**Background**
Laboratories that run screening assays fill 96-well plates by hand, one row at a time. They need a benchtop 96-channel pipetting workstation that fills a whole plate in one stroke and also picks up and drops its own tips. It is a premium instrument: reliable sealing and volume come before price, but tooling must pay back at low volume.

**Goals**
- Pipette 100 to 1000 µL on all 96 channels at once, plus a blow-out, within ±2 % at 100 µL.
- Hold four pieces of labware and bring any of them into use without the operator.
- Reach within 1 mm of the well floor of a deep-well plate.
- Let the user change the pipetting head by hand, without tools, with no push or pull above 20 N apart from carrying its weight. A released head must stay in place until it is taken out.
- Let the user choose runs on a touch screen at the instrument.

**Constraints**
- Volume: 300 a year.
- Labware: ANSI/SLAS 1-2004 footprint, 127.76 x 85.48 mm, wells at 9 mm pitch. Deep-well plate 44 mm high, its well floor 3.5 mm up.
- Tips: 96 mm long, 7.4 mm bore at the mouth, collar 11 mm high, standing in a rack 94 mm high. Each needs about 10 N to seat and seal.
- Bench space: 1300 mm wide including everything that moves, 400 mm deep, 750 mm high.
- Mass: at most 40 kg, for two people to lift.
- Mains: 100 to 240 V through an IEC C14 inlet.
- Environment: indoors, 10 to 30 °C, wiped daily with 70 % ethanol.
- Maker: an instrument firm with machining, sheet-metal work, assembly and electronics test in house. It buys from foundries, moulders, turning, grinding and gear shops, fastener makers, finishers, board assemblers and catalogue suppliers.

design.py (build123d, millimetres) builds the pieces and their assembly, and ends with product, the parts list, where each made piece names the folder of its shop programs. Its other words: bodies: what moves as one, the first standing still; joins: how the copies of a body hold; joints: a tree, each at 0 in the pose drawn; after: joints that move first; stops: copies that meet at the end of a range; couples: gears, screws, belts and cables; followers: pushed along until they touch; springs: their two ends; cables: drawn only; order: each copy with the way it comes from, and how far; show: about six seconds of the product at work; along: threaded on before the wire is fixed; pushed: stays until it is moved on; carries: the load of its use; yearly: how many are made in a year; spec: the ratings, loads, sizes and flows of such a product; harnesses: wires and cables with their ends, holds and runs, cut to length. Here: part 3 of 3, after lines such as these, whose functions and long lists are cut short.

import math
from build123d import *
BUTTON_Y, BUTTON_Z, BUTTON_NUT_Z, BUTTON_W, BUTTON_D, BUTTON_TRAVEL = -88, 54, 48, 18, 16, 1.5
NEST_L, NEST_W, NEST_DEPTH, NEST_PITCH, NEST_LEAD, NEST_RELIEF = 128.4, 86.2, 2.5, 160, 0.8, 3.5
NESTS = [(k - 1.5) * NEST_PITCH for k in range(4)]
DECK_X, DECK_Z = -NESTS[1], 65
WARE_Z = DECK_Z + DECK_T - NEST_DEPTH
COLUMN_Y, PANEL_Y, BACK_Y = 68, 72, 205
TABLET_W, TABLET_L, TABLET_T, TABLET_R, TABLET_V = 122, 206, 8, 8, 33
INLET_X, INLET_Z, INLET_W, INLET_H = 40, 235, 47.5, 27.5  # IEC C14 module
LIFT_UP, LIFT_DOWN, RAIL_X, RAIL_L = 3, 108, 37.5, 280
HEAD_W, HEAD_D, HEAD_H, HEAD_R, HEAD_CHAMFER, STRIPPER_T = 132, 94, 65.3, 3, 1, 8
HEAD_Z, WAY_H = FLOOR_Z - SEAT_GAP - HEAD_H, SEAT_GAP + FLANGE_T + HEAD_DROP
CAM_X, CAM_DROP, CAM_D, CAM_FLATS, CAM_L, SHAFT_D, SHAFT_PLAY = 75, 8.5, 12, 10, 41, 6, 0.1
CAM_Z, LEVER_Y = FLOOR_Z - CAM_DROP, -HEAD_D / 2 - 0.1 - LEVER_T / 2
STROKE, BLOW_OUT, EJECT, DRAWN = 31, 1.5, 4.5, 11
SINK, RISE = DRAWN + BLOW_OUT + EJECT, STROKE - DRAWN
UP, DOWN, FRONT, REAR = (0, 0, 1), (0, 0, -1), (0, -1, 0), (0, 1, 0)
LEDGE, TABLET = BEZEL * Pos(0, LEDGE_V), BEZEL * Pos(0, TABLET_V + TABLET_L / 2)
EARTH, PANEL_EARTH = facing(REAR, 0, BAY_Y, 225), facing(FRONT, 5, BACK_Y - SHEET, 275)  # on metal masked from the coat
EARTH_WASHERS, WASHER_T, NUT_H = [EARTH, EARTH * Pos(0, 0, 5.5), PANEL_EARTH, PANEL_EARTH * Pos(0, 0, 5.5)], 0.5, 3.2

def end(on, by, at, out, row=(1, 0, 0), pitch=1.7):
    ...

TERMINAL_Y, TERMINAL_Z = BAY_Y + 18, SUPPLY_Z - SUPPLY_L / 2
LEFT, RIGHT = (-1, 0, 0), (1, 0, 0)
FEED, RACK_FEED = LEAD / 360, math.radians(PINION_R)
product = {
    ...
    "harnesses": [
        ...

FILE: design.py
        {"name": "Earth", "after": "Board screw-1",
         "ends": {"inlet": end("Mains inlet-1", "spade 4.8", (INLET_X - 10, BACK_Y - 24, INLET_Z), FRONT),
                  "panel": end("Panel stud-1", "ring M4", (PANEL_EARTH * Pos(0, 0, WASHER_T + NUT_H)).position, DOWN, FRONT),
                  "stud": end("Earth stud-1", "ring M4", (EARTH * Pos(0, 0, WASHER_T + NUT_H)).position, RIGHT, REAR),
                  "supply": end("Power supply-1", "ferrule", (35.5, TERMINAL_Y, TERMINAL_Z), DOWN)},
         "runs": [["inlet", 80, [12, 165, 235], "panel"], ["panel", 150, [10, 180, 215], [35, 148, 210], "stud"], ["stud", 90, "supply"]],
         "wires": [["PE", f"{a}.1", f"{b}.1", "0.75 mm2 green-yellow"] for a, b in (("inlet", "panel"), ("panel", "stud"), ("stud", "supply"))]},
    ],
    "carries": [{"on": ["Deck-1"], "newtons": 15}],
    "spec": {
        "size": [1208, 362, 678], "grams": 34200, "volts": 230, "watts": 100, "range_c": [10, 30],
        "mates": [["Deck-1", "SBS nest"], ["Nozzle-1", "tip cone 1000"], ["Head body-1", "pitch 9"], ["Tip-1", "tip 1000"], ["Tip rack-1", "tip hole 1000"],
                  ["Microplate-1", "SBS plate"], ["Microplate-1", "wells 96"]],
        "wetted": ["Tip-1", "Reservoir-1", "Microplate-1", "Deep well plate-1"], "meets": ["water", "ethanol"],
        "work": [{"drive": "lift motor", "by": "motor", "out": "lift", "travel": LIFT_DOWN + LIFT_UP, "newtons": 1000, "rated": 1270},  # running torques at the drivers' currents
                 {"drive": "plunger motor", "by": "motor", "out": "plunger", "travel": SINK + RISE, "newtons": 500, "rated": 880},
                 {"drive": "deck motor", "by": "motor", "out": "deck", "travel": 3 * NEST_PITCH, "newtons": 12, "rated": 220}],
        "loads": [{"joint": "lift", "newtons": 1000}, {"joint": "plunger", "newtons": 500}, {"on": "Deck-1", "newtons": 1000, "way": list(DOWN), "at": [0, 0, WARE_Z]}],
        "acts": [
            {"act": "open head lever", "joint": "right lever", "from": 0, "to": 90, "grip": "Head lever-2", "at": [CAM_X - 48, LEVER_Y, CAM_Z - 2.5], "hold": "Base-1",
             "by": [["Cam shaft-2", "Head body-1"], "Cushion ring-3", "Cushion ring-4", ["Friction ring-2", "Clamp block-4"]],
             "curve": [[0, 6.3], [56, 6.3], [68, 0.3], [90, 0.3]], "source": "worked"},
            {"act": "slide head out", "joint": "head", "from": 0, "to": 120, "grip": "Head body-1", "at": [0, -HEAD_D / 2, HEAD_Z + 25], "hold": "Base-1",
             "by": ["Detent spring-1", "Detent spring-2", ["Head body-1", "Detent ball-1"], ["Head body-1", "Detent ball-2"], ["Head body-1", "Clamp block-1"]],
             "curve": [[0, 14], [0.15, 15.3], [1.2, 6.7], [2, 6.7], [4.5, 2.7], [5, 5.1], [120, 5.1]], "source": "worked"},
            {"act": "plate in nest", "joint": "deep well plate", "from": 12, "to": 0, "grip": "Deep well plate-1", "at": [DECK_X + NESTS[3], -41, WARE_Z + 30], "hold": "Base-1",
             "by": [], "curve": [[12, -1.2], [0.5, -1.2], [0, 2]], "source": "worked"},
            {"act": "key press", "joint": "start", "from": 0, "to": -BUTTON_TRAVEL, "grip": "Start button-1", "at": [0, BUTTON_Y, BUTTON_Z + 5.5], "hold": "Base-1",
             "by": ["Start switch-1"], "curve": [[0, 1], [-1, 3], [-BUTTON_TRAVEL, 3]], "source": "worked"},
            {"act": "lift", "joint": "tablet", "from": 0, "to": 20, "grip": "Tablet-1", "at": list((TABLET * Pos(TABLET_W / 2, 40, TABLET_T / 2)).position), "hold": "Base-1",
             "by": [], "curve": [[0, 3.2], [20, 3.2]], "source": "worked"},
        ],
    },
    "show": [
        {"move": {"lift motor": -95 / FEED}, "seconds": 1}, {"move": {"plunger motor": RISE / FEED}, "seconds": 0.8}, {"move": {"lift motor": 0}, "seconds": 0.9},
        {"move": {"deck motor": -2 * NEST_PITCH / RACK_FEED}, "seconds": 1.3},
        {"move": {"lift motor": -90 / FEED}, "seconds": 0.9}, {"move": {"plunger motor": -(DRAWN + BLOW_OUT) / FEED}, "seconds": 0.8}, {"move": {"lift motor": 0}, "seconds": 0.9},
    ],
}
